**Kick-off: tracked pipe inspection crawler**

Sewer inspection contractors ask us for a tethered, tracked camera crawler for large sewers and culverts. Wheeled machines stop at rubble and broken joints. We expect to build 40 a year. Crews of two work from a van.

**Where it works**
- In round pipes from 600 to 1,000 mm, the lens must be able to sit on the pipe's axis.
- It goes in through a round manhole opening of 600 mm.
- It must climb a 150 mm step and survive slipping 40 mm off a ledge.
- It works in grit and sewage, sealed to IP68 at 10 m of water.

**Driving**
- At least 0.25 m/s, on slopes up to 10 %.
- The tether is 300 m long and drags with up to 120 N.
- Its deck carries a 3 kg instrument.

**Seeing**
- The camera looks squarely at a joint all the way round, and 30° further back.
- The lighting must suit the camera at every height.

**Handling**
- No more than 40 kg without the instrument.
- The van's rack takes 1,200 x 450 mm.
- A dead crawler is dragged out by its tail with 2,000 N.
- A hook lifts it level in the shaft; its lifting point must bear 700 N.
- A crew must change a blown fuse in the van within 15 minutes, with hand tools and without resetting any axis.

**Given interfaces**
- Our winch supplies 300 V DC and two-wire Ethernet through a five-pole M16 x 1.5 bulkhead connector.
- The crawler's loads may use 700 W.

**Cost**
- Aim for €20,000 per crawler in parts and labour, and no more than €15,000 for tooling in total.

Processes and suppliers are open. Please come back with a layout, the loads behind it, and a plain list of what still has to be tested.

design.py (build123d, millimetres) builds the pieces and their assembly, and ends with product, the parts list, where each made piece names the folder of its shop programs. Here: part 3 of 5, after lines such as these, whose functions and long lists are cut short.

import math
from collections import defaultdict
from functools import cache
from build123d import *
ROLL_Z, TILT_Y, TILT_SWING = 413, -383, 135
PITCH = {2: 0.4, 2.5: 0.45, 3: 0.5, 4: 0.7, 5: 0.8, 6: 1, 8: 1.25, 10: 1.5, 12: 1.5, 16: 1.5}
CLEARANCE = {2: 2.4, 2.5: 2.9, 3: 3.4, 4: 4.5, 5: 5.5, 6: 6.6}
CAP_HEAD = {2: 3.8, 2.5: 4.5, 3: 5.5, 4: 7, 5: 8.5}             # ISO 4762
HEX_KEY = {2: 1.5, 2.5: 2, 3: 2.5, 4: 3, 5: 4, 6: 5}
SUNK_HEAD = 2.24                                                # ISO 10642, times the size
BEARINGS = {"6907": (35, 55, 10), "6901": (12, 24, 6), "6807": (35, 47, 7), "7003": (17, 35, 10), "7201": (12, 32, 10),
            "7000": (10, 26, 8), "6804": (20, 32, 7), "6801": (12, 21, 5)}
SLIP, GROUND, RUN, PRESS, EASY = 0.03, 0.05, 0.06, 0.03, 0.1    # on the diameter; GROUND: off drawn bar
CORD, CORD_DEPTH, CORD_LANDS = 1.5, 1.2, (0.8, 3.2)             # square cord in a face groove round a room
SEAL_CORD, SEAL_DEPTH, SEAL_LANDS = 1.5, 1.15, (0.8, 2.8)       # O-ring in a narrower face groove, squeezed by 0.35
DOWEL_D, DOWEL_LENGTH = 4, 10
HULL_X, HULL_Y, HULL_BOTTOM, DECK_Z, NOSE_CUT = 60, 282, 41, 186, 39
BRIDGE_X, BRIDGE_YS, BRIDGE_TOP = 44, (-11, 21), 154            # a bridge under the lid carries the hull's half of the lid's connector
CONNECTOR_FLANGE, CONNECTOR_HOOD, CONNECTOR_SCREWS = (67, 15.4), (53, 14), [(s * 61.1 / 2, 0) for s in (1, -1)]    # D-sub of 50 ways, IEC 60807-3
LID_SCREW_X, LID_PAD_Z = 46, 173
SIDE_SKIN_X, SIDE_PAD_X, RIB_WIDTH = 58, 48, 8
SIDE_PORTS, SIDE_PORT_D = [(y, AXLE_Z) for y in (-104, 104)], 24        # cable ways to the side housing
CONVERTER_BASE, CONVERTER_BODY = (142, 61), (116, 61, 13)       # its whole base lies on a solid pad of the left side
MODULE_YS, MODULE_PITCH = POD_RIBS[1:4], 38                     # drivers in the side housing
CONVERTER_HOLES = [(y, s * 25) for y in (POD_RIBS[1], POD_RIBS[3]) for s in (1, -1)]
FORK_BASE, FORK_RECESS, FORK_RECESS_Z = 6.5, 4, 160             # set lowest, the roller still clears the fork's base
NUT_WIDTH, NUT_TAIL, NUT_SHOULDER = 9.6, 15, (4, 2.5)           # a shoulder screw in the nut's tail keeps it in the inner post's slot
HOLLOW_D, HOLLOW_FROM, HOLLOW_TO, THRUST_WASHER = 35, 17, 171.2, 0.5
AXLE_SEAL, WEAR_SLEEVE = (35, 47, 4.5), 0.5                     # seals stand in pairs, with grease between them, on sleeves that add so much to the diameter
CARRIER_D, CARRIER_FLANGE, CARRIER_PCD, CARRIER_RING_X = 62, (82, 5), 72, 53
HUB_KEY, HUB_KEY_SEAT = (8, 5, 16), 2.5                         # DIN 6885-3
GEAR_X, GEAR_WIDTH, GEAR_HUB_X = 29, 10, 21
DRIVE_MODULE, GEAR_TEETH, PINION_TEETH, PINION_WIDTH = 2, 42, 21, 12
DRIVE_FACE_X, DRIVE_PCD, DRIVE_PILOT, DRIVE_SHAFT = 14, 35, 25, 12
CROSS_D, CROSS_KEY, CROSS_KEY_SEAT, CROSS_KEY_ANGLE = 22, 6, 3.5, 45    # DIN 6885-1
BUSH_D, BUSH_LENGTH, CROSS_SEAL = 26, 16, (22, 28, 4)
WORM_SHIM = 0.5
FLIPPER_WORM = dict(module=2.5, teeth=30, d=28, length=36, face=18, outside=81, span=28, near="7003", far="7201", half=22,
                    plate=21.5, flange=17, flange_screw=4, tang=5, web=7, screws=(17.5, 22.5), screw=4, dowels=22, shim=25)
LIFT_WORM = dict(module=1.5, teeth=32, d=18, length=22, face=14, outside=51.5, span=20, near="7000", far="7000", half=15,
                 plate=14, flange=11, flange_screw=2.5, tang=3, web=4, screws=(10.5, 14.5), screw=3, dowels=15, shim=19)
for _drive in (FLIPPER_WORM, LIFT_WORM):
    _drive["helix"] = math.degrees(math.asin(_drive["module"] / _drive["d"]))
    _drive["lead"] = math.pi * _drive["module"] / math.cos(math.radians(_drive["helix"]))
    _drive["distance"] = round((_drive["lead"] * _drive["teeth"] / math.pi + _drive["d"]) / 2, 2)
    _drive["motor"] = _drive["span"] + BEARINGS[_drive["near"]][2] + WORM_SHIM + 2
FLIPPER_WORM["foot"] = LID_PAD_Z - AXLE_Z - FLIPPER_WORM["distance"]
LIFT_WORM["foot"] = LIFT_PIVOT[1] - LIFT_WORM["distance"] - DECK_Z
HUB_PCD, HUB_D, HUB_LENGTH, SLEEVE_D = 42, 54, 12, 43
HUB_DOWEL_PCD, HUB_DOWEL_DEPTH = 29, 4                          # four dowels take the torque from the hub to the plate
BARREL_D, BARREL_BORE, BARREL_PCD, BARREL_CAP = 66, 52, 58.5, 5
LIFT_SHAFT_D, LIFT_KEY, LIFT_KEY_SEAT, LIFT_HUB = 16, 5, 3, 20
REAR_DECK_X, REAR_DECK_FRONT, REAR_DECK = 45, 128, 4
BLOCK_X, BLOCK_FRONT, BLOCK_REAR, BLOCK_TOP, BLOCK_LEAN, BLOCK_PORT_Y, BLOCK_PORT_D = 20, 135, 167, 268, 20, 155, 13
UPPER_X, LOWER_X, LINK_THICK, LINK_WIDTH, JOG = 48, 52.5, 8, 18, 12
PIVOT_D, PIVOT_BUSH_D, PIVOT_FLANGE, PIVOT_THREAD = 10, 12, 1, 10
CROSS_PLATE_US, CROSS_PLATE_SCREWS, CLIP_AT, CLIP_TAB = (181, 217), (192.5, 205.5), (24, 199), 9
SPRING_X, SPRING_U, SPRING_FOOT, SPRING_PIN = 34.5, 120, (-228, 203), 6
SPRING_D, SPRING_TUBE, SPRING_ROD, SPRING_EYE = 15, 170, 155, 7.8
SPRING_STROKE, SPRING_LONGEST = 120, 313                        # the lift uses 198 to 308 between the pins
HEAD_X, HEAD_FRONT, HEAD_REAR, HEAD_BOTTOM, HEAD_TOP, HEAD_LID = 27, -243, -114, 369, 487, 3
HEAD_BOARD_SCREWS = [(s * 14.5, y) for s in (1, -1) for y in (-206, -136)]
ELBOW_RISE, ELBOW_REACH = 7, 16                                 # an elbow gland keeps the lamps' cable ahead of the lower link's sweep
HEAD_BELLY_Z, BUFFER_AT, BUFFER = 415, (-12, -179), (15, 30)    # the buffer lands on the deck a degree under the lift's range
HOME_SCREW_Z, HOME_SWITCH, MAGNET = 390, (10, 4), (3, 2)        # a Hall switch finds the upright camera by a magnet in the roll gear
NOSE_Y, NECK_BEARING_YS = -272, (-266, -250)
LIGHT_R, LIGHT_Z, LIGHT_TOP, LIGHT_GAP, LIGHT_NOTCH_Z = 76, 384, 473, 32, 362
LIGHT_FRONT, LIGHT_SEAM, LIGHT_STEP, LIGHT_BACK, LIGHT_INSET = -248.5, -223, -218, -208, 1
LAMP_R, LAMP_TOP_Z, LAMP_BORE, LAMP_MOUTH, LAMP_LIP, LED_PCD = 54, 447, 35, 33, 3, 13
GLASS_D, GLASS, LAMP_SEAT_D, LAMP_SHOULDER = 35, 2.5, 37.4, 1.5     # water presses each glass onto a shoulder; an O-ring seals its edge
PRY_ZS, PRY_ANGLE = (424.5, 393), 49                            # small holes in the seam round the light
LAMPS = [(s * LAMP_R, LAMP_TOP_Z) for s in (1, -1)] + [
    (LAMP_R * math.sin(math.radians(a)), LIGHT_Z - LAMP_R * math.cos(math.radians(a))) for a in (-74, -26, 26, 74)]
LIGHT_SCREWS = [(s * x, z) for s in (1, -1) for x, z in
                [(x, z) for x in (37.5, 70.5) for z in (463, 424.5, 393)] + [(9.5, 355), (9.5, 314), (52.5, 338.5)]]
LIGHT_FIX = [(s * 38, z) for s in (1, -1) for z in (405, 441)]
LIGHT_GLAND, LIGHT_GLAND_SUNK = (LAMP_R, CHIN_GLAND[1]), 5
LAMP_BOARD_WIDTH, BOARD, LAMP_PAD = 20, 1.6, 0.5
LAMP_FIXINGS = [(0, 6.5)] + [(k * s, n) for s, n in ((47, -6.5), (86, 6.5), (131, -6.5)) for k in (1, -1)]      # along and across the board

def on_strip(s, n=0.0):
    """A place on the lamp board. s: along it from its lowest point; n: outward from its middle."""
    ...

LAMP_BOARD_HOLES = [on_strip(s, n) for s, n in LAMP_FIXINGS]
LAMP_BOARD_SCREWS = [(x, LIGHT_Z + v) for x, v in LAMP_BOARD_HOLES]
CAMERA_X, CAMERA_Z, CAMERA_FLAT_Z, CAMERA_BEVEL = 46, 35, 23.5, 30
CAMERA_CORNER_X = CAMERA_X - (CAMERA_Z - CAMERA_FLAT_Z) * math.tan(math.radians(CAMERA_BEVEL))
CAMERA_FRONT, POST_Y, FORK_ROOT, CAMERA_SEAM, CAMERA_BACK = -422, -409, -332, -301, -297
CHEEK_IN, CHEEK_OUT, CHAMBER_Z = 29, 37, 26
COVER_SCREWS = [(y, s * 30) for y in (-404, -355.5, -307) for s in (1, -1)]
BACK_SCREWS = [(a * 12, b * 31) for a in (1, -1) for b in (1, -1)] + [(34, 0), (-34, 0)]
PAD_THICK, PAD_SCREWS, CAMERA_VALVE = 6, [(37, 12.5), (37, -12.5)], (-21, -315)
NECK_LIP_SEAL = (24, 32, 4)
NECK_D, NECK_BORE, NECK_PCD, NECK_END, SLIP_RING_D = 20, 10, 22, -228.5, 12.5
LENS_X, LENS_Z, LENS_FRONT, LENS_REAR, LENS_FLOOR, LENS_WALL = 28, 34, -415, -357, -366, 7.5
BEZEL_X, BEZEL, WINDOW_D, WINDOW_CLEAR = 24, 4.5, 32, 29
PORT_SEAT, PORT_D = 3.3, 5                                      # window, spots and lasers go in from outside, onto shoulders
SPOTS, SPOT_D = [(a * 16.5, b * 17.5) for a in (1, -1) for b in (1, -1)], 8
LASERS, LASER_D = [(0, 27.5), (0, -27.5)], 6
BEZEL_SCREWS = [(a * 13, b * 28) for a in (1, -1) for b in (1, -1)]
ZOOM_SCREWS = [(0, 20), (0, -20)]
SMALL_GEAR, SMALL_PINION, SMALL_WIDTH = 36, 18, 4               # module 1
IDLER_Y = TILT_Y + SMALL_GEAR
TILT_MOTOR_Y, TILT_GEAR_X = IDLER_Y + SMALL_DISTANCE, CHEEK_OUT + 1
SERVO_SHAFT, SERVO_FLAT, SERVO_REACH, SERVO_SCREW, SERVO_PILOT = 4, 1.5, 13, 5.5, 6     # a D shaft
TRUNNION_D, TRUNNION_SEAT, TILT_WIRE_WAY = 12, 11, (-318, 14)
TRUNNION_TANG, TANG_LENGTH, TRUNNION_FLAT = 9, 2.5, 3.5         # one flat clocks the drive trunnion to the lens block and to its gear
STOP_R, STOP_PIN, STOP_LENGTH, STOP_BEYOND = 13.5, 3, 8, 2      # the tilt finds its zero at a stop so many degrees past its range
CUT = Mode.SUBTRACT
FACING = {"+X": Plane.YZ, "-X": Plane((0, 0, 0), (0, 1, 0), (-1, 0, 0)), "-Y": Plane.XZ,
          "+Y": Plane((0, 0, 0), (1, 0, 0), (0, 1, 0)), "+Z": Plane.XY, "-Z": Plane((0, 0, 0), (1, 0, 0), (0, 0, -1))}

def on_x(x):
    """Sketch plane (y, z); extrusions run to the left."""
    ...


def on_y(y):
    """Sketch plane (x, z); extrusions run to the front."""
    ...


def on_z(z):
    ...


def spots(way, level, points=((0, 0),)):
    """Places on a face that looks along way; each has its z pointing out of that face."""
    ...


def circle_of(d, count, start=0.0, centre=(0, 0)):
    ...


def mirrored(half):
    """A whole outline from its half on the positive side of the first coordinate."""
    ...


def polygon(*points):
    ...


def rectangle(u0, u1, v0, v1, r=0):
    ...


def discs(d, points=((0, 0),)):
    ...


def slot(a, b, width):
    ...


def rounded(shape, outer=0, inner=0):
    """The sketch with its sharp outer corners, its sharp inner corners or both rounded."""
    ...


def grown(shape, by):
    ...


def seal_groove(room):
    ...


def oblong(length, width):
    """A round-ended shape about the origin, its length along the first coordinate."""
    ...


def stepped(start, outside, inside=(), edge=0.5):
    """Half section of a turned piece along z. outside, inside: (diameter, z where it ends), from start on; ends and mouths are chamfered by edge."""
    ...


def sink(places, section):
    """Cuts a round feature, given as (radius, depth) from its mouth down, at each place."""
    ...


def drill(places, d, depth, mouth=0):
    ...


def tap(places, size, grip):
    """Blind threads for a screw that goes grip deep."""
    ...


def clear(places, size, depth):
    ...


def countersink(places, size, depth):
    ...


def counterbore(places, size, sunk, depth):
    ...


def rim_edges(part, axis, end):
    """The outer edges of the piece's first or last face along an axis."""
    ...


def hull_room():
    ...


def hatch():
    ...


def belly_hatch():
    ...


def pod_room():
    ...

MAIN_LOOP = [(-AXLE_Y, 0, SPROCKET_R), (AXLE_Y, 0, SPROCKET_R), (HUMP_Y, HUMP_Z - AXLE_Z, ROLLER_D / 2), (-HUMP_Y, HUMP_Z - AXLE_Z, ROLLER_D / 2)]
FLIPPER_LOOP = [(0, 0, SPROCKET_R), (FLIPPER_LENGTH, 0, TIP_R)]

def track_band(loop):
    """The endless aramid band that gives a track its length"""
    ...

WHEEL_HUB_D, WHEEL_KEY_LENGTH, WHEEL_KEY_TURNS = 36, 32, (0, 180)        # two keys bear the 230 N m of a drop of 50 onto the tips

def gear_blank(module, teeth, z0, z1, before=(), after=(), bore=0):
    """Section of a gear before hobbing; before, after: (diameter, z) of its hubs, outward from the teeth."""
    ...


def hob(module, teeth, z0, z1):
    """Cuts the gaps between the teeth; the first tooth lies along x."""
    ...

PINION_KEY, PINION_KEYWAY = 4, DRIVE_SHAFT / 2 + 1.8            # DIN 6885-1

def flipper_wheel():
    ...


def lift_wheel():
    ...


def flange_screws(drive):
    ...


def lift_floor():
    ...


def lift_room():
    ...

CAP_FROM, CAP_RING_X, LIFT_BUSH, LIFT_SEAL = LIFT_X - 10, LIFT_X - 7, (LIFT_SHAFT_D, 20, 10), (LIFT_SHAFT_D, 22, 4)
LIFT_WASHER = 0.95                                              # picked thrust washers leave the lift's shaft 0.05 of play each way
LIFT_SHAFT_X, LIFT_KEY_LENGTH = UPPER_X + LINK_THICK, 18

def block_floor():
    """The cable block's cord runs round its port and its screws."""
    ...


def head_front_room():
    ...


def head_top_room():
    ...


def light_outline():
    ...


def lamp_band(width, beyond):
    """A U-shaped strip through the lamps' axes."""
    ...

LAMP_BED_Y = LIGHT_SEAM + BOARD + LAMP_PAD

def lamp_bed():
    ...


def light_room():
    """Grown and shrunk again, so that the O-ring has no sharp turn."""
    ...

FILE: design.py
@cache
def make_light_bezel():
    depth = LIGHT_SEAM - LIGHT_FRONT
    with BuildPart() as bezel:
        extrude(on_y(LIGHT_SEAM) * light_outline(), depth)
        chamfer(rim_edges(bezel, Axis.Y, 0), 0.8)
        drill(spots("-Y", LIGHT_FRONT, LAMPS), LAMP_SEAT_D, LAMP_LIP + GLASS, 0.5)
        drill(spots("-Y", LIGHT_FRONT, LAMPS), LAMP_MOUTH, depth)
        drill(spots("+Y", LIGHT_SEAM, LAMPS), LAMP_BORE, depth - LAMP_LIP - GLASS - LAMP_SHOULDER)
        extrude(on_y(LIGHT_SEAM) * lamp_band(LAMP_BOARD_WIDTH, 8), 13, mode=CUT)        # room for the board's parts
        extrude(on_y(LIGHT_SEAM) * (lamp_band(LAMP_BOARD_WIDTH, 8) & rectangle(-LIGHT_R, LIGHT_R, 0, LAMPS[-1][1])), depth - 6, mode=CUT)
        extrude(on_y(LIGHT_SEAM) * seal_groove(light_room()), SEAL_DEPTH, mode=CUT)
        for s in (1, -1):
            extrude(on_y(LIGHT_FRONT) * rectangle(s * 36, s * 72, 398, 419.5, 2.6), -10, mode=CUT)
        counterbore(spots("-Y", LIGHT_FRONT, LIGHT_SCREWS), 2.5, 3, depth)
    return bezel.part


@cache
def make_lamp_ring():
    """It is pressed in over the glass, and closes the O-ring's groove."""
    inner, outer = LAMP_MOUTH / 2, (LAMP_SEAT_D + 2 * PRESS) / 2
    with BuildPart() as keeper:
        revolve(Plane.XZ * polygon((inner, 0), (outer - 0.3, 0), (outer, 0.3), (outer, LAMP_LIP), (inner + 1.6, LAMP_LIP), (inner, LAMP_LIP - 1.6)), Axis.Z)
    return keeper.part

def pry_holes():
    r = LIGHT_R - LIGHT_INSET
    middle = Pos(0, (LIGHT_STEP + LIGHT_SEAM) / 2, LIGHT_Z)
    return [middle * place for s in (1, -1) for place in
            [Pos(0, 0, z - LIGHT_Z) * Rot(0, s * 90, 0) * Pos(0, 0, r) for z in PRY_ZS] + [Rot(0, s * (180 - PRY_ANGLE), 0) * Pos(0, 0, r)]]


@cache
def make_light_body():
    with BuildPart() as body:
        extrude(on_y(LIGHT_BACK) * light_outline(), LIGHT_BACK - LIGHT_STEP)
        extrude(on_y(LIGHT_STEP) * grown(light_outline(), -LIGHT_INSET), LIGHT_STEP - LIGHT_SEAM)
        extrude(on_y(LIGHT_SEAM) * lamp_bed(), LIGHT_SEAM - LAMP_BED_Y, mode=CUT)
        # cooling pockets, round the gland's seat and the bosses of the board's screws
        bridge = rectangle(-LIGHT_R, LIGHT_R, LIGHT_GLAND[1] - 11, LIGHT_GLAND[1] + 11)
        bosses = [Pos(0, LIGHT_Z) * slot(on_strip(s, n), on_strip(s, 2 * n), 7) for s, n in LAMP_FIXINGS if abs(on_strip(s)[1]) > 11]
        extrude(on_y(LIGHT_BACK) * rounded(lamp_band(24, 18) - bridge - bosses, outer=4.5), 9.5, mode=CUT)
        drill(spots("+Y", LIGHT_BACK, [LIGHT_GLAND]), 18, LIGHT_GLAND_SUNK)
        tap(spots("-Y", LAMP_BED_Y, LAMP_BOARD_SCREWS), 2.5, 3.9)
        tap(spots("-Y", LIGHT_SEAM, LIGHT_SCREWS), 2.5, 7.5)
        tap(spots("+Y", LIGHT_BACK, LIGHT_FIX), 4, 6)
        drill(pry_holes(), 2, 1.5)
        drill(spots("+Y", LIGHT_BACK, [LIGHT_GLAND]), 8, LIGHT_BACK - LIGHT_SEAM)
    return body.part


# ================================================================ camera; z = 0 is the roll axis
def camera_section():
    return polygon(*mirrored([(CAMERA_CORNER_X, -CAMERA_Z), (CAMERA_X, -CAMERA_FLAT_Z), (CAMERA_X, CAMERA_FLAT_Z), (CAMERA_CORNER_X, CAMERA_Z)]))


def camera_chamber():
    return rectangle(-CHEEK_IN, CHEEK_IN, -CHAMBER_Z, CHAMBER_Z, 6.5)


def gear_room():
    return rectangle(POST_Y + 5.5, CAMERA_SEAM - 6.5, -22, 22, 8.5)


TILT_BEARING_X = CHEEK_OUT - BEARINGS["6801"][2]
SERVO_SCREWS = [(TILT_MOTOR_Y, s * SERVO_SCREW) for s in (1, -1)]


def stop_track():
    swing = TILT_SWING + STOP_BEYOND
    with BuildSketch() as track:
        SlotArc(Edge.make_circle(STOP_R, start_angle=180 - swing, end_angle=180 + swing), STOP_PIN + 0.4)
    return Pos(TILT_Y, 0) * track.sketch


@cache
def make_camera_fork():
    with BuildPart() as fork:
        extrude(on_y(POST_Y) * camera_section(), POST_Y - CAMERA_FRONT)
        chamfer(rim_edges(fork, Axis.Y, 0), 3)
        extrude(on_y(CAMERA_SEAM) * rectangle(-CHEEK_OUT, CHEEK_OUT, -CAMERA_Z, CAMERA_Z), CAMERA_SEAM - POST_Y)
        extrude(rectangle(-CHEEK_IN, CHEEK_IN, CAMERA_FRONT - 20, FORK_ROOT, 6.5), CAMERA_Z, both=True, mode=CUT)
        extrude(on_y(CAMERA_SEAM) * camera_chamber(), CAMERA_SEAM - FORK_ROOT - 3, mode=CUT)
        extrude(on_y(CAMERA_SEAM) * seal_groove(camera_chamber()), SEAL_DEPTH, mode=CUT)
        for way, s in (("+X", 1), ("-X", -1)):
            axis = spots(way, s * CHEEK_OUT, [(TILT_Y, 0)])
            _, seat, width = BEARINGS["6801"]
            land, ramp = TRUNNION_D / 2 + 0.05, 1 / math.tan(math.radians(30))      # lead-ins of 30 degrees for the bearing and the O-ring
            sink(axis, [(seat / 2 + 0.3, 0), (seat / 2, 0.3 * ramp), (seat / 2, width), (8.5, width), (8.5, width + 0.2),
                        (land + 0.5, width + 0.2), (land, width + 0.2 + 0.5 * ramp), (land, CHEEK_OUT - CHEEK_IN)])
            reliefs = [rectangle(TILT_Y + 13, FORK_ROOT - 4, k * 6, k * 22, 4.5) for k in (1, -1)]
            extrude(on_x(s * CHEEK_OUT) * Sketch(reliefs), -s * 5.5, mode=CUT)
            tap(spots(way, s * CHEEK_OUT, COVER_SCREWS), 2, 3.4)
            tap(spots("-Y", CAMERA_FRONT, [(s * x, z) for x, z in PAD_SCREWS]), 2.5, 5)
        extrude(on_x(CHEEK_OUT) * stop_track(), 3.4, dir=(-1, 0, 0), mode=CUT)
        drill(spots("+X", CHEEK_OUT, [(IDLER_Y, 0)]), DOWEL_D, 6, 0.3)
        drill(spots("+X", CHEEK_OUT, [(TILT_MOTOR_Y, 0)]), SERVO_PILOT, CHEEK_OUT - CHEEK_IN)
        countersink(spots("+X", CHEEK_OUT, SERVO_SCREWS), 2.5, CHEEK_OUT - CHEEK_IN)
        drill(spots("-X", -CHEEK_OUT, [TILT_WIRE_WAY]), 8, CHEEK_OUT - CHEEK_IN)
        drill(spots("+Z", CAMERA_Z, [CAMERA_VALVE]), 5, CAMERA_Z - CHAMBER_Z + 2)
        tap(spots("+Y", CAMERA_SEAM, BACK_SCREWS), 2.5, 6)
    return fork.part


COVER_SEAT = CHEEK_OUT + 2.6


def cover_outline():
    return rectangle(POST_Y + 0.2, CAMERA_SEAM - 0.2, -CAMERA_Z, CAMERA_Z)


@cache
def make_cheek_cover():
    with BuildPart() as cover:
        extrude(on_x(CHEEK_OUT) * cover_outline(), CAMERA_X - CHEEK_OUT)
        extrude(on_y(0) * camera_section(), -CAMERA_FRONT, mode=Mode.INTERSECT)
        extrude(on_x(CHEEK_OUT) * gear_room(), 5.8, mode=CUT)
        extrude(on_x(CHEEK_OUT) * seal_groove(gear_room()), SEAL_DEPTH, mode=CUT)
        counterbore(spots("+X", CAMERA_X, COVER_SCREWS), 2, CAMERA_X - COVER_SEAT, CAMERA_X - CHEEK_OUT)
    return cover.part


@cache
def make_cheek_pad():
    with BuildPart() as pad:
        half = [(CHEEK_IN + 1, 30), (38, 30), (42.5, 22)]
        extrude(on_y(CAMERA_FRONT) * polygon(*half, *((x, -z) for x, z in reversed(half))), PAD_THICK)
        counterbore(spots("-Y", CAMERA_FRONT - PAD_THICK, PAD_SCREWS), 2.5, 3, PAD_THICK)
    return pad.part


NECK_RING = (28, 1.5)


@cache
def make_camera_back():
    thick, (ring, cord) = CAMERA_BACK - CAMERA_SEAM, NECK_RING
    with BuildPart() as back:
        extrude(on_y(CAMERA_BACK) * camera_section(), thick)
        chamfer(rim_edges(back, Axis.Y, -1), 1)
        extrude(on_y(CAMERA_BACK) * (discs(ring + 2 * cord + 1.2) - discs(ring - 0.2)), 1.15, mode=CUT)
        drill(spots("+Y", CAMERA_BACK), 14, thick, 0.3)
        countersink(spots("+Y", CAMERA_BACK, BACK_SCREWS), 2.5, thick)
        countersink(spots("-Y", CAMERA_SEAM, circle_of(NECK_PCD, 4, 45)), 3, thick)
    return back.part


ROLL_GEAR_Y = HEAD_FRONT + 1
ROLL_SET_Y, SLIP_RING_Y = ROLL_GEAR_Y + SMALL_WIDTH + 3, NECK_END - 18
NECK_GROOVE_Y = ROLL_SET_Y + 3.1                                # DIN 471, 1.3 wide


@cache
def make_neck():
    """Along z, which is the crawler's y."""
    land, shoulder = NECK_LIP_SEAL[0], NECK_BEARING_YS[0]
    with BuildPart() as neck:
        outside = [(14 - SLIP, CAMERA_BACK), (36, CAMERA_BACK + 10), (28, NOSE_Y - 6), (36, NOSE_Y - 1), (land, shoulder),
                   (NECK_D, NECK_GROOVE_Y), (19, NECK_GROOVE_Y + 1.3), (NECK_D, NECK_END)]
        revolve(stepped(CAMERA_BACK - 3, outside, [(NECK_BORE, SLIP_RING_Y), (SLIP_RING_D, NECK_END)], 0.4), Axis.Z)
        revolve(Plane.XZ * polygon((land / 2, shoulder - 2), (land / 2, shoulder), (land / 2 - 0.8, shoulder)), Axis.Z, mode=CUT)      # leads the seal's lip on
        tap(spots("-Z", CAMERA_BACK, circle_of(NECK_PCD, 4, 45)), 3, 6)
        extrude(on_x(NECK_D / 2 - 0.6) * rectangle(-10, 10, ROLL_SET_Y - 2.6, ROLL_SET_Y + 2.6), 1, mode=CUT)
    return neck.part


def roll_gear_blank():
    return gear_blank(1, SMALL_GEAR, 0, SMALL_WIDTH, [(23.5, -1)], [(28, SMALL_WIDTH + 6)], NECK_D + SLIP)


@cache
def make_roll_gear():
    with BuildPart() as gear:
        revolve(roll_gear_blank(), Axis.Z)
        hob(1, SMALL_GEAR, 0, SMALL_WIDTH)
        drill(spots("+X", 14, [(0, ROLL_SET_Y - ROLL_GEAR_Y)]), 3, 6)
        drill(spots("+Y", 14, [(0, ROLL_SET_Y - ROLL_GEAR_Y)]), MAGNET[0] + EASY, MAGNET[1] + 0.2)
    return gear.part


SMALL_BLANKS = {"tilt": (SMALL_GEAR, 0), "idler": (SMALL_GEAR, DOWEL_D + 0.03), "pinion": (SMALL_PINION, 0)}


def small_blank(kind):
    teeth, bore = SMALL_BLANKS[kind]
    return gear_blank(1, teeth, 0, SMALL_WIDTH, [(9, -0.9)] if kind == "idler" else [], [(9, SMALL_WIDTH + 0.7)] if kind == "idler" else [], bore)


def small_gear(kind):
    with BuildPart() as gear:
        revolve(small_blank(kind), Axis.Z)
        hob(1, SMALL_BLANKS[kind][0], 0, SMALL_WIDTH)
    return gear.part


def d_section(d, flat, play=0.0):
    return discs(d + 2 * play) & rectangle(-d, flat + play, -d, d)


@cache
def make_tilt_gear():
    with BuildPart() as gear:
        add(small_gear("tilt"))
        extrude(d_section(TRUNNION_TANG, TRUNNION_FLAT, SLIP), SMALL_WIDTH, mode=CUT)
        drill(spots("+Z", SMALL_WIDTH, [(-STOP_R, 0)]), STOP_PIN, SMALL_WIDTH)
    return gear.part


@cache
def make_idler_gear():
    return small_gear("idler")


@cache
def make_servo_pinion():
    with BuildPart() as pinion:
        add(small_gear("pinion"))
        extrude(d_section(SERVO_SHAFT, SERVO_FLAT, SLIP), SMALL_WIDTH, mode=CUT)
    return pinion.part


TRUNNION_RING_X = CHEEK_IN + 0.2


def trunnion(tang, stub, bore):
    """Its press seat is knurled, and goes in with an anaerobic sealant."""
    outside = [*tang, (TRUNNION_SEAT + PRESS, LENS_X), (TRUNNION_D, TRUNNION_RING_X), (9.8, TRUNNION_RING_X + 2), (TRUNNION_D, CHEEK_OUT), (14.5, TILT_GEAR_X), *stub]
    return stepped(LENS_X - LENS_WALL, outside, [(bore, outside[-1][1])] if bore else [], 0.3)


@cache
def make_drive_trunnion():
    inner, outer = (LENS_X - LENS_WALL, LENS_X - LENS_WALL + TANG_LENGTH + 0.2), (TILT_GEAR_X, TILT_GEAR_X + SMALL_WIDTH)
    with BuildPart() as pin:
        revolve(trunnion([(TRUNNION_TANG, inner[1])], [(TRUNNION_TANG - 0.6, outer[0] + 1), (TRUNNION_TANG, outer[1])], 0), Axis.Z)
        extrude(on_x(TRUNNION_FLAT) * Sketch([rectangle(-TRUNNION_TANG, TRUNNION_TANG, *zs) for zs in (inner, outer)]), TRUNNION_TANG, mode=CUT)
        tap(spots("+Z", outer[1]), 4, 7)        # for a puller
    return pin.part


@cache
def make_wire_trunnion():
    with BuildPart() as pin:
        revolve(trunnion([], [], 7), Axis.Z)
    return pin.part


LENS_ROOM_Z, LASER_WAY_R = 23, 2.7


def lens_room():
    return rectangle(-LENS_X + LENS_WALL, LENS_X - LENS_WALL, -LENS_ROOM_Z, LENS_ROOM_Z, 6.5)


@cache
def lens_opening():
    """The room, with a gable for each laser that the O-ring can follow."""
    apex = LASERS[0][1] + LASER_WAY_R * math.sqrt(2)
    gables = polygon((0, -apex), (apex, 0), (0, apex), (-apex, 0)) & rectangle(-LENS_X / 2, LENS_X / 2, -LENS_Z, LENS_Z)
    return rounded(lens_room() + gables, outer=LASER_WAY_R, inner=6)


@cache
def make_lens_block():
    with BuildPart() as block:
        extrude(on_y(LENS_REAR) * polygon(*mirrored([(LENS_X - 5, -LENS_Z), (LENS_X, 5 - LENS_Z), (LENS_X, LENS_Z - 5), (LENS_X - 5, LENS_Z)])), LENS_REAR - LENS_FRONT)
        chamfer(rim_edges(block, Axis.Y, -1), 4)
        extrude(on_y(LENS_FLOOR) * lens_room(), LENS_FLOOR - LENS_FRONT, mode=CUT)
        extrude(on_y(LENS_FRONT) * lens_opening(), -14, mode=CUT)
        extrude(on_y(LENS_FRONT) * seal_groove(lens_opening()), -SEAL_DEPTH, mode=CUT)
        drill(spots("-X", -LENS_X, [(TILT_Y, 0)]), TRUNNION_SEAT, LENS_WALL, 0.3)
        drill(spots("+X", LENS_X, [(TILT_Y, 0)]), TRUNNION_SEAT, LENS_WALL - TANG_LENGTH, 0.3)
        extrude(on_x(LENS_X) * Pos(TILT_Y, 0) * rounded(d_section(TRUNNION_SEAT - 0.4, TRUNNION_FLAT, SLIP), outer=1.6), -LENS_WALL, mode=CUT)
        tap(spots("-Y", LENS_FRONT, BEZEL_SCREWS), 2.5, 6)
        tap(spots("-Y", LENS_FLOOR, ZOOM_SCREWS), 2.5, 4)
    return block.part


def bezel_outline():
    return discs(2 * LENS_Z) & rectangle(-BEZEL_X, BEZEL_X, -LENS_Z - 1, LENS_Z + 1)


@cache
def make_lens_bezel():
    front = LENS_FRONT - BEZEL
    with BuildPart() as bezel:
        extrude(on_y(LENS_FRONT) * bezel_outline(), BEZEL)
        for points, seat, mouth, bore in (([(0, 0)], WINDOW_D, 1.2, WINDOW_CLEAR), (SPOTS, SPOT_D, 0.4, PORT_D), (LASERS, LASER_D, 0.3, PORT_D)):
            drill(spots("-Y", front, points), seat + EASY, PORT_SEAT, mouth)
            drill(spots("-Y", front, points), bore, BEZEL)
        counterbore(spots("-Y", front, BEZEL_SCREWS), 2.5, 2.5, BEZEL)
    return bezel.part


# ================================================================ boards
CONTROL_BOARD, HEAD_BOARD, HEAD_BOARD_Y = (142, 62), (37, 86), -171
CONTROL_HOLES = [(u, v) for u in (-66, 0, 66) for v in (-25, 25)]
CONTROL_SCREWS = [(v, -u) for u, v in CONTROL_HOLES]            # the board lies along the hull, its sockets to the right
HEAD_BOARD_HOLES = [(x, y - HEAD_BOARD_Y) for x, y in HEAD_BOARD_SCREWS]
CONTROL_SOCKETS = {"left trunk": (18, -24), "supply": (-12, -24), "head": (-28, -24), "right trunk": (-48, -24), "resistor": (42, -24), "rear camera": (-66, -10)}
HEAD_SOCKETS = {"hull": (0, 38), "slip ring": (0, -27), "roll": (-4.5, -37), "lamps": (6.5, -37), "home": (-13, -18)}


def bare_board(size, *holes):
    with BuildPart() as board:
        extrude(rectangle(-size[0] / 2, size[0] / 2, -size[1] / 2, size[1] / 2) - holes, BOARD)
    return board.part


@cache
def make_control_board():
    return bare_board(CONTROL_BOARD, discs(3.2, CONTROL_HOLES))


@cache
def make_head_board():
    return bare_board(HEAD_BOARD, discs(2.7, HEAD_BOARD_HOLES))


def lamp_strip():
    return Pos(0, -LIGHT_Z) * lamp_band(LAMP_BOARD_WIDTH, 12)


@cache
def make_lamp_board():
    with BuildPart() as board:
        extrude(lamp_strip() - discs(2.7, LAMP_BOARD_HOLES), BOARD, dir=(0, 0, 1))
    return board.part


@cache
def make_lamp_pad():
    """Heat-conducting silicone, which insulates the lamp board from the light's body."""
    with BuildPart() as pad:
        extrude(lamp_strip() - discs(3.2, LAMP_BOARD_HOLES) - discs(8, [(LIGHT_GLAND[0], LIGHT_GLAND[1] - LIGHT_Z)]), LAMP_PAD, dir=(0, 0, 1))
    return pad.part


# ================================================================ bought parts, to their catalogue sizes
def screw(section, key, top, deep):
    with BuildPart() as part:
        revolve(Plane.XZ * polygon(*section), Axis.Z)
        with BuildSketch(on_z(top)):
            RegularPolygon(key / 2, 6, major_radius=False)
        extrude(amount=-deep, mode=CUT)
    return part.part


def shank(size, length):
    return [(0, -length), (0.4 * size, -length), (size / 2, 0.1 * size - length)]


@cache
def cap_screw(size, length):
    r = CAP_HEAD[size] / 2
    return screw([*shank(size, length), (size / 2, 0), (r, 0), (r, 0.9 * size), (r - 0.1 * size, size), (0, size)], HEX_KEY[size], size, 0.55 * size)


@cache
def sunk_screw(size, length):
    r = SUNK_HEAD * size / 2
    return screw([*shank(size, length), (size / 2, size / 2 - r), (r, 0), (0, 0)], {2.5: 1.5, 3: 2, 4: 2.5, 6: 4}[size], 0, 0.44 * size)


@cache
def button_screw(size, length):
    r, high = 0.95 * size, 0.55 * size
    return screw([*shank(size, length), (size / 2, 0), (r, 0), (r, 0.15 * high), (0.8 * r, 0.65 * high), (0.42 * r, high), (0, high)], 0.6 * size, high, 0.33 * size)


@cache
def set_screw(size, length):
    return screw([*shank(size, length), (size / 2, 0), (0, 0)], size / 2, 0, size / 2)


@cache
def hex_screw(size, length, across, high):
    with BuildPart() as part:
        revolve(Plane.XZ * polygon(*shank(size, length), (size / 2, 0), (0, 0)), Axis.Z)
        with BuildSketch():
            RegularPolygon(across / 2, 6, major_radius=False)
        extrude(amount=high)
    return part.part


@cache
def shoulder_screw():
    d, high = NUT_SHOULDER
    return screw([*shank(3, FORK_RECESS), (1.5, 0), (d / 2, 0), (d / 2, high), (3.5, high), (3.5, high + 2.5), (0, high + 2.5)], 2, high + 2.5, 1.8)


@cache
def ring(bore, outside, width, edge=0.0):
    """A plain bush, seal, washer, spacer, pane or pin, standing on z = 0."""
    with BuildPart() as part:
        revolve(stepped(0, [(outside, width)], [(bore, width)] if bore else [], edge), Axis.Z)
    return part.part


def bearing_ring(name, outer):
    bore, outside, width = BEARINGS[name]
    race = round(bore + 0.32 * (outside - bore), 1)
    return ring(race + 0.1, outside, width, 0.3) if outer else ring(bore, race, width, 0.3)


@cache
def o_ring(bore, cord):
    with BuildPart() as part:
        Torus((bore + cord) / 2, cord / 2)
    return part.part


@cache
def circlip(bore, outside, thick, gap):
    with BuildPart() as part:
        extrude(discs(outside) - discs(bore) - rectangle(-outside, 0, -gap / 2, gap / 2), thick)
    return part.part


@cache
def bore_circlip(groove, back, lug, thick):
    """DIN 472: back and lug are measured in from the groove's floor."""
    lugs = [(u, s * v) for u, v in circle_of(groove - lug, 1, 158) for s in (1, -1)]
    with BuildPart() as part:
        add(circlip(groove - 2 * back, groove, thick, 2 * lugs[0][1]))
        extrude(discs(lug - 0.1, lugs), thick)
        drill(spots("+Z", thick, lugs), 2.5, thick)
    return part.part


@cache
def parallel_key(width, height, length, square_end=False):
    """Along z from 0, standing on x = 0."""
    with BuildPart() as part:
        outline = slot((0, width / 2), (0, length - width / 2 + width * square_end), width) & rectangle(-width, width, -1, length)
        extrude(on_x(0) * outline, height)
    return part.part


@cache
def sealing_cord(room):
    middle = sum(CORD_LANDS) / 2
    with BuildPart() as part:
        extrude(grown(room(), middle + CORD / 2) - grown(room(), middle - CORD / 2), CORD / 2, both=True)
    return part.part


def seal_line(room):
    return grown(room(), sum(SEAL_LANDS) / 2).face().outer_wire()


@cache
def face_seal(room):
    """An O-ring as it lies in the groove round a room."""
    line = seal_line(room)
    with BuildPart() as part:
        sweep(Plane(line @ 0, z_dir=line % 0) * discs(SEAL_CORD), line)
    return part.part


@cache
def turned(start, outside, bore=0):
    with BuildPart() as part:
        revolve(stepped(start, outside, [(bore, outside[-1][1])] if bore else [], 0.4), Axis.Z)
    return part.part


def snap_bush(hole, wall, bore):
    """Its flange lies on z = 0, and its barb catches behind the wall."""
    return turned(-wall - 1.3, ((hole + 0.7, -wall - 0.1), (hole - 0.1, 0), (hole + 3, 1.5)), bore)


@cache
def cable_gland(thread, length, across, high, bore):
    with BuildPart() as part:
        revolve(stepped(-length, [(thread, 0.25 * high), (across + 1.5, high)], [(bore, high)], 0), Axis.Z)
        chamfer(rim_edges(part, Axis.Z, -1), across / 6)
        with BuildSketch():
            RegularPolygon(across / 2, 6, major_radius=False)
            Circle(bore / 2, mode=CUT)
        extrude(amount=0.16 * high)
    return part.part


@cache
def elbow_gland():
    """Its spout lies along x."""
    with BuildPart() as part:
        revolve(stepped(-6, [(8, 0), (11, ELBOW_RISE + 5.5)], edge=0.8), Axis.Z)
        revolve(Pos(0, 0, ELBOW_RISE) * Rot(0, 90, 0) * stepped(0, [(8, ELBOW_REACH - 8), (11.5, ELBOW_REACH)], edge=0.8), Axis((0, 0, ELBOW_RISE), (1, 0, 0)))
        drill(spots("-Z", -6), 6, 6 + ELBOW_RISE + 3.5)
        sink(spots("+X", ELBOW_REACH, [(0, ELBOW_RISE)]), [(1.5, 0), (1.5, 7), (2.9, 7), (2.9, ELBOW_REACH)])
    return part.part


@cache
def eye_bolt():
    with BuildPart() as part:
        revolve(stepped(-17, [(10, 0), (25, 8)]), Axis.Z)
        with Locations(Pos(0, 0, 22.5) * Rot(90, 0, 0)):
            Torus(17.5, 5)
    return part.part


@cache
def drive_motor():
    """Right-angle planetary gearhead, brushless motor and encoder; the output face is z = 0."""
    with BuildPart() as case:
        extrude(rectangle(-21, 21, -21, 21, 2), -42)
        extrude(discs(DRIVE_PILOT - SLIP), 2)
        for d, end in ((41.8, -72), (40, -126), (35, -138)):
            extrude(on_x(-20) * discs(d, [(0, -21)]), end + 20)
        extrude(on_z(-6) * rectangle(-94, -80, -6, 6, 2), 8)
        drill(spots("+Z", 2), 15.1, 14)
        drill(spots("+Z", 0, circle_of(DRIVE_PCD, 4, 45)), 4, 10)
    return case.part


PINION_X = GEAR_X - PINION_WIDTH / 2
DRIVE_TIP = PINION_X + PINION_WIDTH - DRIVE_FACE_X - 0.2


@cache
def drive_output():
    with BuildPart() as shaft:
        revolve(stepped(-11.9, [(15, PINION_X - DRIVE_FACE_X), (DRIVE_SHAFT, DRIVE_TIP)]), Axis.Z)
        extrude(on_x(DRIVE_SHAFT / 2 - 1) * slot((0, DRIVE_TIP - 9), (0, DRIVE_TIP - 3), PINION_KEY), 2.5)
        drill(spots("+Z", DRIVE_TIP), 4, 11)
    return shaft.part


WORM_MOTORS = {"flipper": (FLIPPER_WORM, 5, ((40, -48), (38.5, -102), (37, -124), (34, -138)), 12),
               "lift": (LIFT_WORM, 3, ((26, -38), (25, -80), (22, -92)), 8)}


@cache
def worm_motor(kind):
    """Flange, planetary gearhead, motor, brake and encoder; the spigot holds the worm's bearing."""
    drive, flange, body, output = WORM_MOTORS[kind]
    seat, half = BEARINGS[drive["near"]][1], drive["plate"]
    with BuildPart() as case:
        extrude(rectangle(-half, half, -half, half, 2), -flange)
        extrude(discs(seat - SLIP) - discs(seat - 5), 2)
        for d, end in body:
            extrude(discs(d), end)
        drill(spots("+Z", 0), output + 0.1, 10)
        clear(spots("+Z", 0, flange_screws(drive)), drive["flange_screw"], flange)
    return case.part


@cache
def worm_motor_output(kind):
    drive, _, _, output = WORM_MOTORS[kind]
    tang = (drive["tang"] - RUN) / 2
    with BuildPart() as shaft:
        extrude(on_z(-9.9) * discs(output), 11.7 + WORM_SHIM)
        extrude(discs(output) & rectangle(-output, output, -tang, tang), drive["tang"] + 3.5 + WORM_SHIM)
    return shaft.part


SERVO_LENGTH, SERVO_HOLES = 44, [(s * SERVO_SCREW, 0) for s in (1, -1)]


@cache
def servo_motor():
    with BuildPart() as case:
        revolve(stepped(-SERVO_LENGTH, [(14, -38), (15.5, -18), (16, 0), (SERVO_PILOT - SLIP, 1.5)], edge=0.3), Axis.Z)
        drill(spots("+Z", 1.5), SERVO_SHAFT + 0.1, 7.6)
        drill(spots("+Z", 0, SERVO_HOLES), 2.5, 5)
    return case.part


@cache
def servo_output():
    with BuildPart() as shaft:
        extrude(on_z(-6) * discs(SERVO_SHAFT), 6 + SERVO_REACH - SMALL_WIDTH)
        extrude(d_section(SERVO_SHAFT, SERVO_FLAT), SERVO_REACH)
    return shaft.part


@cache
def spring_cylinder():
    """Along z from the pin of its foot."""
    with BuildPart() as tube:
        revolve(stepped(13, [(SPRING_D, SPRING_TUBE)], edge=2), Axis.Z)
        extrude(on_x(0) * (slot((0, 0), (0, 12), 10) - discs(SPRING_PIN)), SPRING_EYE / 2, both=True)
        guide = SPRING_TUBE - (SPRING_LONGEST - SPRING_ROD) - 6
        sink(spots("+Z", SPRING_TUBE), [(3.05, 0), (3.05, guide), (5.55, guide), (5.55, guide + 6 + SPRING_STROKE)])
    return tube.part


@cache
def spring_rod():
    """Along z up to the pin of its eye."""
    with BuildPart() as rod:
        revolve(stepped(-SPRING_ROD, [(11, 6 - SPRING_ROD), (6, -20)], edge=0), Axis.Z)
    return rod.part


@cache
def spring_eye():
    with BuildPart() as eye:
        extrude(on_x(0) * (rectangle(-5, 5, -20, 5.5, 2) - discs(SPRING_PIN)), SPRING_EYE / 2, both=True)
    return eye.part


@cache
def module(base, body, holes):
    """A potted electronic unit on a base plate 3 thick."""
    with BuildPart() as unit:
        extrude(rectangle(-base[0] / 2, base[0] / 2, -base[1] / 2, base[1] / 2, 2) - discs(CLEARANCE[3], holes), 3)
        extrude(rectangle(-body[0] / 2, body[0] / 2, -body[1] / 2, body[1] / 2, 3), body[2])
    return unit.part


@cache
def screwed_block(width, below, above, thick, size):
    """A small potted part that one screw holds down; it reaches so far below and above the screw."""
    with BuildPart() as unit:
        extrude(rectangle(-width / 2, width / 2, -below, above, 0.5) - discs(CLEARANCE[size]), thick)
    return unit.part


MODULE_HOLES = ((0, MODULE_PITCH / 2), (0, -MODULE_PITCH / 2))
RESISTOR, HOME_REACH = (16, 6, 15, 5), (4.7, 8)                 # TO-247; the home switch ends 1 from the magnet
SOCKET_BELOW, SOCKET_HIGH, PLUG_DEEP, PLUG_HIGH = 8, 9, 7, 17   # M12, IEC 61076-2-101
GLASS_Y = LIGHT_FRONT + LAMP_LIP + GLASS
REFLECTOR = LIGHT_SEAM - GLASS_Y - LAMP_SHOULDER - 0.3
PORT_Y, LASER_LENGTH = LENS_FRONT - BEZEL + PORT_SEAT, 8


@cache
def reflector():
    """Three cups, one over each emitter."""
    rim = LAMP_BORE / 2 - 0.1
    with BuildPart() as cups:
        revolve(Plane.XZ * polygon((0, 0), (11, 0), (rim - 0.5, REFLECTOR - 3), (rim, REFLECTOR - 3), (rim, REFLECTOR), (0, REFLECTOR)), Axis.Z)
        for place in spots("+Z", REFLECTOR, circle_of(LED_PCD, 3)):
            sink([place], [(10, 0), (8.2, 0.45 * REFLECTOR), (5.4, 0.8 * REFLECTOR), (3, REFLECTOR - 1), (3, REFLECTOR)])
    return cups.part


ZOOM_FRONT = -402


@cache
def zoom_block():
    with BuildPart() as camera:
        extrude(on_y(LENS_FLOOR) * rectangle(-17, 17, -16, 16, 2), LENS_FLOOR - ZOOM_FRONT)
        extrude(on_y(LENS_FLOOR) * (rectangle(-6, 6, -22.5, 22.5, 2) - discs(CLEARANCE[2.5], ZOOM_SCREWS)), 2)
        extrude(on_y(ZOOM_FRONT) * discs(32), ZOOM_FRONT - LENS_FRONT - 1)
        sink(spots("-Y", LENS_FRONT + 1), [(13, 0), (6, 4)])
    return camera.part


MAIN_CABLE = 6.5


@cache
def cable_clip():
    with BuildPart() as clip:
        centre = [(0, MAIN_CABLE / 2 + 1)]
        extrude(on_y(0) * (discs(MAIN_CABLE + 2, centre) + rectangle(-CLIP_TAB - 4, 0, 0, 1.2) - discs(MAIN_CABLE, centre)), 4.5, both=True)
        clear(spots("+Z", 1.2, [(-CLIP_TAB, 0)]), 3, 1.2)
    return clip.part


@cache
def lid_socket():
    with BuildPart() as socket:
        add(turned(-SOCKET_BELOW, ((12, 0), (16, SOCKET_HIGH))))
        drill(spots("+Z", SOCKET_HIGH), 12, PLUG_DEEP)
    return socket.part


CONNECTOR_BELOW, CONNECTOR_SHELL, CONNECTOR_HIGH = 14, 7.4, 11  # from the bridge: the hull half's hood, and its shell; from the lid: the floor of the other hood's mouth


def connector_flange():
    length, width = CONNECTOR_FLANGE
    return rectangle(-length / 2, length / 2, -width / 2, width / 2, 1) - discs(CLEARANCE[3], CONNECTOR_SCREWS)


@cache
def hull_connector():
    """The socket half, standing on the bridge."""
    with BuildPart() as half:
        extrude(connector_flange(), 1.2)
        extrude(oblong(*CONNECTOR_HOOD), -CONNECTOR_BELOW)
        extrude(oblong(51, 10.8), CONNECTOR_SHELL)
        chamfer(rim_edges(half, Axis.Z, -1), 1)
    return half.part


@cache
def lid_connector():
    """The pin half, with z away from the lid; it floats under its screws, and its shell leads it on."""
    mouth = LID_PAD_Z - BRIDGE_TOP - 1.8
    with BuildPart() as half:
        extrude(connector_flange(), 3)
        extrude(oblong(*CONNECTOR_HOOD), mouth)
        extrude(on_z(CONNECTOR_HIGH) * oblong(51.2, 11), mouth, mode=CUT)
    return half.part


def thread(d, start, end, male=False, at=(0, 0), pitch=None):
    return {"male": male, "d": d, "pitch": pitch or PITCH[d], "from": [*at, start], "to": [*at, end]}


def bought(name, shape, finish=None, material=None, grams=None, **more):
    entry = {"bought": name, "finish": finish, "material": material, "grams": grams, **more}
    return shape, {key: value for key, value in entry.items() if value is not None}


STAINLESS, SPRINGY, RUBBER = ("stainless steel", "stainless steel 316"), ("stainless steel", "stainless spring steel 301"), ("black rubber", "rubber NBR")
HARD_STAINLESS = ("stainless steel", "stainless steel 420")
DRIVE_MOTOR = "brushless motor 48 V 150 W with right-angle gearhead 45:1, Hall sensors and encoder"
FLIPPER_MOTOR = "brushless motor 48 V 80 W with gearhead 30:1, spring brake and multi-turn absolute encoder"
LIFT_MOTOR = "brushless motor 48 V 30 W with gearhead 64:1 and multi-turn absolute encoder"
SERVO_MOTOR = "DC motor 24 V 4 W, 16 mm, with encoder and reinforced gearhead 300:1, 0.8 N m, its 4 mm shaft on two ball bearings"
CONNECTOR = "blind-mate D-sub connector, 50 ways 5 A, earth pins first, with hood"
GAS_SPRING, SLIP_RING = "gas spring 6/15, stroke 120, 313 long, 50 N, eye ends", "capsule slip ring 12.5 mm, 18 ways, 2 A, with video pair"
BEARING_NAMES = {name: (f"BEARING {name}", None, None) for name in BEARINGS} | {
    "6907": ("ball bearing 6907, 35x55x10", 26, 49), "6901": ("stainless ball bearing 6901-2RS, 12x24x6", 4, 7),       # and the grams of their rings
    "6807": ("stainless ball bearing 6807-2RS, 35x47x7", 11, 18), "7003": ("angular-contact ball bearing 7003 AC, 17x35x10", 12, 24),
    "7201": ("angular-contact ball bearing 7201 B, 12x32x10", 11, 27), "7000": ("angular-contact ball bearing 7000 AC, 10x26x8", 6, 13)}
BOUGHT = {
    "Drive motor": bought(DRIVE_MOTOR, drive_motor, "dark grey paint", grams=880, threads=[thread(4, 0, -10, at=p) for p in circle_of(DRIVE_PCD, 4, 45)]),
    "Drive motor shaft": bought(DRIVE_MOTOR, drive_output, "steel", grams=40, threads=[thread(4, DRIVE_TIP, DRIVE_TIP - 11)]),
    "Flipper motor": bought(FLIPPER_MOTOR, lambda: worm_motor("flipper"), "dark grey paint", grams=660),
    "Flipper motor shaft": bought(FLIPPER_MOTOR, lambda: worm_motor_output("flipper"), "steel", grams=15),
    "Lift motor": bought(LIFT_MOTOR, lambda: worm_motor("lift"), "dark grey paint", grams=220),

    "Lift motor shaft": bought(LIFT_MOTOR, lambda: worm_motor_output("lift"), "steel", grams=6),
    "Flipper wheel": bought("throated worm wheel, module 2.5, 30 teeth, 18 wide, aluminium bronze, hub 36, bored 22 with two keyways", flipper_wheel, "bronze", grams=495),
    "Lift wheel": bought("throated worm wheel, module 1.5, 32 teeth, 14 wide, aluminium bronze, bored 16 with keyway", lift_wheel, "bronze", grams=192),
    "Camera motor": bought(SERVO_MOTOR, servo_motor, "steel", grams=42, threads=[thread(2.5, 0, -5, at=p) for p in SERVO_HOLES]),
    "Camera motor shaft": bought(SERVO_MOTOR, servo_output, "steel", grams=1),
    "Gas spring cylinder": bought(GAS_SPRING, spring_cylinder, "black paint", grams=80),
    "Gas spring rod": bought(GAS_SPRING, spring_rod, "chrome", grams=32),
    "Gas spring eye": bought(GAS_SPRING, spring_eye, "black paint", grams=8),
    "Slip ring rotor": bought(SLIP_RING, lambda: ring(5.1, SLIP_RING_D, NECK_END - SLIP_RING_Y), "black plastic", grams=6),
    "Slip ring stator": bought(SLIP_RING, lambda: ring(0, 5, 22), "black plastic", grams=2),
    "Converter": bought("isolated DC/DC converter 300 V to 48 V, 700 W, full brick, fused input", lambda: module(CONVERTER_BASE, CONVERTER_BODY, tuple(CONVERTER_HOLES)), "black plastic", grams=230),
    "Motor driver": bought("brushless servo driver 48 V 10 A, CAN, brake output", lambda: module((44, 46), (44, 28, 16), MODULE_HOLES), "black plastic", grams=40),
    "Tether modem": bought("two-wire Ethernet modem 48 V 3 W, with CAN gateway and two single-pair camera ports 100BASE-T1", lambda: module((44, 46), (44, 28, 16), MODULE_HOLES), "black plastic", grams=30),
    "Brake resistor": bought("thick-film power resistor TO-247, 27 ohm, 100 W, insulated back", lambda: screwed_block(*RESISTOR, 3), "black plastic", grams=7),
    "Home switch": bought("potted Hall switch 3.3 V, open collector, with lead", lambda: screwed_block(HOME_SWITCH[0] - 1, *HOME_REACH, HOME_SWITCH[1], 2.5), "black plastic", grams=1),
    "Home magnet": bought("MAGNET 3x2", lambda: ring(0, *MAGNET)),
    "Lid socket": bought("panel socket M12, 8 poles, 60 V 2 A, with leads", lid_socket, "nickel", grams=10,
                         threads=[thread(12, 0, -SOCKET_BELOW, True), thread(12, SOCKET_HIGH, SOCKET_HIGH - PLUG_DEEP, pitch=1)]),
    "Lid plug": bought("short cable plug M12, 8 poles, 60 V 2 A", lambda: turned(1 - PLUG_DEEP, ((12, 0), (14.5, 10), (10, PLUG_HIGH))), "black plastic", grams=8,
                       threads=[thread(12, 0, 1 - PLUG_DEEP, True, pitch=1)]),
    "Hull connector": bought(f"{CONNECTOR}: socket half", hull_connector, "nickel", grams=22),
    "Lid connector": bought(f"{CONNECTOR}: floating pin half", lid_connector, "nickel", grams=22),
    "Tether socket": bought("bulkhead connector M16x1.5, 5 poles, 300 V 5 A, IP68, with O-ring", lambda: turned(-12, ((16, 0), (24, 8), (20, 26))), *STAINLESS, 55, threads=[thread(16, 0, -12, True)]),
    "Rear camera": bought("bulkhead camera M16x1.5 with lamps, 24 V 2 W, single-pair Ethernet 100BASE-T1, IP68, with O-ring", lambda: turned(-12, ((16, 0), (24, 14))), *STAINLESS, 35, threads=[thread(16, 0, -12, True)]),
    "Tow eye": bought("eye bolt DIN 580 M10", eye_bolt, *STAINLESS, threads=[thread(10, 0, -17, True)]),
    "Fill valve": bought("fill valve M5 with cap and sealing washer", lambda: turned(-6, ((5, 0), (7, 13), (8.5, 15.5))), *STAINLESS, threads=[thread(5, 0, -6, True)]),
    "Cable gland": bought("GLAND M12", lambda: cable_gland(12, 8, 15, 22, MAIN_CABLE), "nickel"),
    "Small gland": bought("cable gland M8, IP68", lambda: cable_gland(8, 6, 11, 14, 3), "nickel", "brass C360", threads=[thread(8, 0, -6, True)]),
    "Elbow gland": bought("swivel elbow cable gland M8, IP68", elbow_gland, "nickel", "brass C360", threads=[thread(8, 0, -6, True)]),
    "Side grommet": bought("nylon snap bush for a 24 hole, bore 20", lambda: snap_bush(SIDE_PORT_D, HULL_X - SIDE_SKIN_X, 20), "black plastic", "PA6"),
    "Deck grommet": bought("nylon snap bush for a 13 hole in a 4 wall, bore 10", lambda: snap_bush(BLOCK_PORT_D, REAR_DECK, 10), "black plastic", "PA6"),
    "Cheek grommet": bought("nylon snap bush for an 8 hole in an 8 wall, bore 6", lambda: snap_bush(8, CHEEK_OUT - CHEEK_IN, 6), "black plastic", "PA6"),
    "Earth lug": bought("ring terminal M3 with toothed washer", lambda: ring(3.2, 7, 1.5), "tin", "copper"),
    "Tension screw": bought("hexagon screw DIN 933 M3x40, with nylon locking patch DIN 267-28", lambda: hex_screw(3, 40, 5.5, 2), *STAINLESS, threads=[thread(3, 0, -40, True)]),
    "Shoulder screw": bought("socket shoulder screw M3, shoulder 4 x 2.5", shoulder_screw, *STAINLESS, threads=[thread(3, 0, -FORK_RECESS, True)]),
    "Buffer": bought("rubber buffer 15x30 with M4 stud", lambda: turned(-6, ((4, 0), BUFFER)), "black rubber", "rubber NR", 10, threads=[thread(4, 0, -6, True)]),
    "Main band": bought("endless woven aramid belt 1381 x 48 x 1, rubberised", lambda: track_band(MAIN_LOOP), "black rubber", grams=79, flexible=True),
    "Flipper band": bought("endless woven aramid belt 844 x 48 x 1, rubberised", lambda: track_band(FLIPPER_LOOP), "black rubber", grams=49, flexible=True),
    "Cable clip": bought("P-clip 6.5", cable_clip, "white plastic", "PA6"),
    "Zoom camera": bought("zoom camera block 1080p, 10x, 24 V 4 W, picture and control by single-pair Ethernet 100BASE-T1", zoom_block, "black plastic", grams=75),
    "Camera window": bought("sapphire window 32 x 2", lambda: ring(0, WINDOW_D, 2), "clear", "glass", 7),
    "Spot lamp": bought("potted LED spot 8 mm, 24 V 0.5 W", lambda: ring(0, SPOT_D, BEZEL - 1.5), "grey plastic", "PC", 1),
    "Laser": bought("sealed dot laser 5 mm, class 2, 3.3 V, its beam set square to its 6 mm collar", lambda: turned(-LASER_LENGTH, ((PORT_D - SLIP, 0), (LASER_D, BEZEL - 1.5))),
                    "black paint", "brass C360", 2),
    "Reflector": bought("triple LED reflector 35 mm, 20 degrees, with adhesive tape", reflector, "chrome", "PC"),
    "Lamp glass": bought("toughened glass disc 35 x 2.5", lambda: ring(0, GLASS_D, GLASS), "clear", "glass"),
    "Lamp seal": bought("ORING 35x1.5", lambda: o_ring(GLASS_D, 1.5)),
    "Carrier seal": bought("ORING 59x2", lambda: o_ring(CARRIER_D - 3, 2)),
    "Barrel seal": bought("ORING 49x2", lambda: o_ring(BARREL_BORE - 3, 2)),
    "Neck seal": bought("ORING 28x1.5", lambda: o_ring(*NECK_RING)),
    "Trunnion seal": bought("ORING 9.5x1.5", lambda: o_ring(9.5, 1.5)),
    "Axle lip seal": bought("rotary shaft seal 35x47x4.5", lambda: ring(*AXLE_SEAL), *RUBBER),
    "Cross shaft lip seal": bought("rotary shaft seal 22x28x4", lambda: ring(*CROSS_SEAL), *RUBBER),
    "Lift lip seal": bought("rotary shaft seal 16x22x4", lambda: ring(*LIFT_SEAL), *RUBBER),
    "Neck lip seal": bought("rotary shaft seal 24x32x4", lambda: ring(*NECK_LIP_SEAL), *RUBBER),
    "Axle wear sleeve": bought("hardened stainless wear sleeve for a 35 shaft, 11 long", lambda: ring(HOLLOW_D - PRESS, HOLLOW_D + WEAR_SLEEVE, 11), *HARD_STAINLESS),
    "Cross wear sleeve": bought("hardened stainless wear sleeve for a 22 shaft, 8 long", lambda: ring(CROSS_D - GROUND - PRESS, CROSS_D + WEAR_SLEEVE, 8), *HARD_STAINLESS),
    **{f"{name} cord": bought(f"square sealing cord 1.5, endless, for the {name.lower()}", lambda room=room: sealing_cord(room), *RUBBER)
       for name, room in (("Hull side", hull_room), ("Lid", hatch), ("Side housing", pod_room), ("Lift base", lift_floor), ("Rear deck", lift_room),
                          ("Cable block", block_floor), ("Head front", head_front_room), ("Belly", belly_hatch))},
    **{f"{name} seal": bought(f"O-ring {bore} x 1.5, NBR 70", lambda room=room: face_seal(room), *RUBBER)
       for name, room, bore in (("Head", head_top_room, 90), ("Light", light_room, 235), ("Back", camera_chamber, 68), ("Cheek", gear_room, 86), ("Lens", lens_opening, 57))},
    **{f"{name} worm shim": bought(f"shim rings DIN 988 {drive['shim']}x{BEARINGS[drive['near']][1]}, picked from 0.3 to 0.9 in steps of 0.05",
                                   lambda drive=drive: ring(drive["shim"], BEARINGS[drive["near"]][1] - EASY, WORM_SHIM), "steel", "steel C45")
       for name, drive in (("Flipper", FLIPPER_WORM), ("Lift", LIFT_WORM))},
    "Cross shaft bush": bought("sintered bronze bush 22x26x16", lambda: ring(CROSS_D + 0.02, BUSH_D + 0.05, BUSH_LENGTH, 0.3), "bronze", "sintered bronze"),
    "Lift shaft bush": bought("sintered bronze bush 16x20x10", lambda: ring(LIFT_BUSH[0] + 0.02, LIFT_BUSH[1] + 0.05, LIFT_BUSH[2], 0.3), "bronze", "sintered bronze"),
    "Pivot bush": bought("flanged polymer bush 10x12x9", lambda: turned(0.05 - PIVOT_FLANGE, ((17, 0), (PIVOT_BUSH_D + 0.08, LINK_THICK)), PIVOT_D + 0.04), "grey plastic", "acetal (POM)"),
    "Axle circlip": bought("circlip DIN 471 35x1.5", lambda: circlip(33, 39.5, 1.5, 4), *SPRINGY, flexible=True),
    "Carrier circlip": bought("circlip DIN 472 55x2", lambda: bore_circlip(58, 5, 6.8, 2), *SPRINGY, flexible=True),
    "Lift circlip": bought("circlip DIN 471 16x1", lambda: circlip(15.2, 19.6, 1, 2), *SPRINGY, flexible=True),
    "Neck circlip": bought("circlip DIN 471 20x1.2", lambda: circlip(19, 23, 1.2, 2), *SPRINGY, flexible=True),
    "E-clip": bought("DIN6799 5", lambda: circlip(5, 11, 0.7, 4.1), *SPRINGY, flexible=True),
    "Hub key": bought("parallel key DIN 6885-3 8x5x16", lambda: parallel_key(*HUB_KEY), *STAINLESS),
    "Wheel key": bought("parallel key DIN 6885 A 6x6x32", lambda: parallel_key(CROSS_KEY, CROSS_KEY, WHEEL_KEY_LENGTH), "steel", "steel C45"),
    "Lift wheel key": bought("parallel key DIN 6885 A 5x5x18", lambda: parallel_key(LIFT_KEY, LIFT_KEY, LIFT_KEY_LENGTH), "steel", "steel C45"),
    "Link key": bought("parallel key DIN 6885 AB 5x5x8", lambda: parallel_key(LIFT_KEY, LIFT_KEY, LINK_THICK, True), *HARD_STAINLESS),
    "Dowel": bought("ISO2338 4x10", lambda: ring(0, DOWEL_D, DOWEL_LENGTH, 0.4)),
    "Hub dowel": bought("hardened stainless dowel pin ISO 8734 4x16", lambda: ring(0, DOWEL_D, HUB_LENGTH + HUB_DOWEL_DEPTH, 0.4), *HARD_STAINLESS),
    "Lid dowel": bought("ISO2338 4x14", lambda: ring(0, DOWEL_D, 14, 0.4)),
    "Stop pin": bought("ISO2338 3x8", lambda: ring(0, STOP_PIN, STOP_LENGTH, 0.3)),
    "Thrust washer": bought("acetal shim washer 22.2x35x0.5", lambda: ring(CROSS_D + 0.2, HOLLOW_D, THRUST_WASHER), "black plastic", "acetal (POM)"),
    "Lift thrust washer": bought("acetal shim washer 16.1x28, picked from 0.7 to 1.2 in steps of 0.05", lambda: ring(LIFT_SHAFT_D + EASY, 28, LIFT_WASHER), "black plastic", "acetal (POM)"),
    "Pinion washer": bought("large washer 4.3x16x1.5", lambda: ring(4.3, 16, 1.5), *STAINLESS),
    "Link washer": bought("large washer 5.3x25x1.5", lambda: ring(5.3, 25, 1.5), *STAINLESS),
    "Board spacer": bought("nylon spacer 2.7x5x3", lambda: ring(2.7, 5, 3), "white plastic", "PA6"),
    **{f"Bearing {name} {side}": bought(label, lambda name=name, side=side: bearing_ring(name, side == "outer"), "steel", grams=grams[k])
       for name, (label, *grams) in BEARING_NAMES.items() for k, side in enumerate(("inner", "outer"))},
}
SCREW_KINDS = {"Cap": ("ISO4762", cap_screw), "Sunk": ("ISO10642", sunk_screw), "Button": ("ISO7380", button_screw), "Set": ("ISO4026", set_screw)}

# ================================================================ made pieces: material and finish
ALUMINIUM, HARD_ALUMINIUM = ("aluminium 6061-T6", "aluminium"), ("aluminium 7075-T6", "aluminium")
MADE = {
    **dict.fromkeys(("Hull frame", "Hull side", "Right hull side", "Deck lid", "Belly cover", "Side housing", "Side cover", "Roller rail", "Roller fork",
                     "Sprocket", "Sprocket ring", "Tip wheel", "Seal carrier", "Motor bracket", "Flipper worm bracket", "Lift worm bracket",
                     "Inner plate", "Inner plate mirrored", "Plate tie", "Tip cap", "Lift housing", "Barrel cap", "Lower link",
                     "Cross plate", "Clevis", "Hoop base", "Rear deck", "Cable block", "Head bracket", "Head lid", "Front plate", "Guard jaw",
                     "Light bezel", "Lamp ring", "Light body", "Camera fork", "Camera back", "Lens block", "Lens bezel"), ALUMINIUM),
    **dict.fromkeys(("Hollow shaft", "Cross shaft", "Flipper hub", "Outer plate", "Outer plate mirrored", "Tip axle", "Roller axle", "Tension axle",
                     "Tension slider", "Upper link"), HARD_ALUMINIUM),
    **dict.fromkeys(("Cheek cover", "Cheek pad"), ("aluminium 6061-T6", "#333333 paint")),
    **dict.fromkeys(("Pivot cap", "Pivot bolt", "Spring stud", "Clevis pin", "Road wheel pin", "Fork nut", "Hoop", "Hoop bar",
                     "Lift shaft", "Neck", "Drive trunnion", "Wire trunnion"), ("stainless steel 316", "stainless steel")),
    **dict.fromkeys(("Drive gear", "Drive pinion", "Flipper worm", "Lift worm"), ("alloy steel 42CrMo4", "steel")),
    **dict.fromkeys(("Roll gear", "Tilt gear", "Idler gear", "Servo pinion"), ("brass C360", "brass")),
    **dict.fromkeys(("Roller", "Road wheel", "Hub sleeve", "Hub spacer"), ("HDPE", "black plastic")),
    **dict.fromkeys(("Main track", "Flipper track"), ("rubber NR", "black rubber")),
    "Lamp pad": ("silicone", "grey plastic"),
    **dict.fromkeys(("Control board", "Head board", "Lamp board"), ("FR4", "green")),
}


# ================================================================ where each copy sits, on which body, and when it goes in
PLACES, BODIES, JOINS, JOINTS, COUPLES, LOOPS, DRIVES = defaultdict(list), defaultdict(list, hull=[]), [], [], [], [], []
X, Y, Z = Vector(1, 0, 0), Vector(0, 1, 0), Vector(0, 0, 1)
SIDES = {"left": Location(), "right": Rot(0, 0, 180)}           # the right side is the left one turned round
FLIPPER_PAIRS = {"rear flippers": SIDES["left"], "front flippers": SIDES["right"]}
AXIAL = FACING["+X"].location


def pointing(place, way=Z):
    return (place * Pos(way)).position - place.position


def numbers(vector):
    return [round(v, 3) + 0 for v in vector]


def along(z):
    return Pos(0, 0, z)


def copy(piece, place, body):
    PLACES[piece].append(place)
    BODIES[body].append(f"{piece}-{len(PLACES[piece])}")
    return BODIES[body][-1]
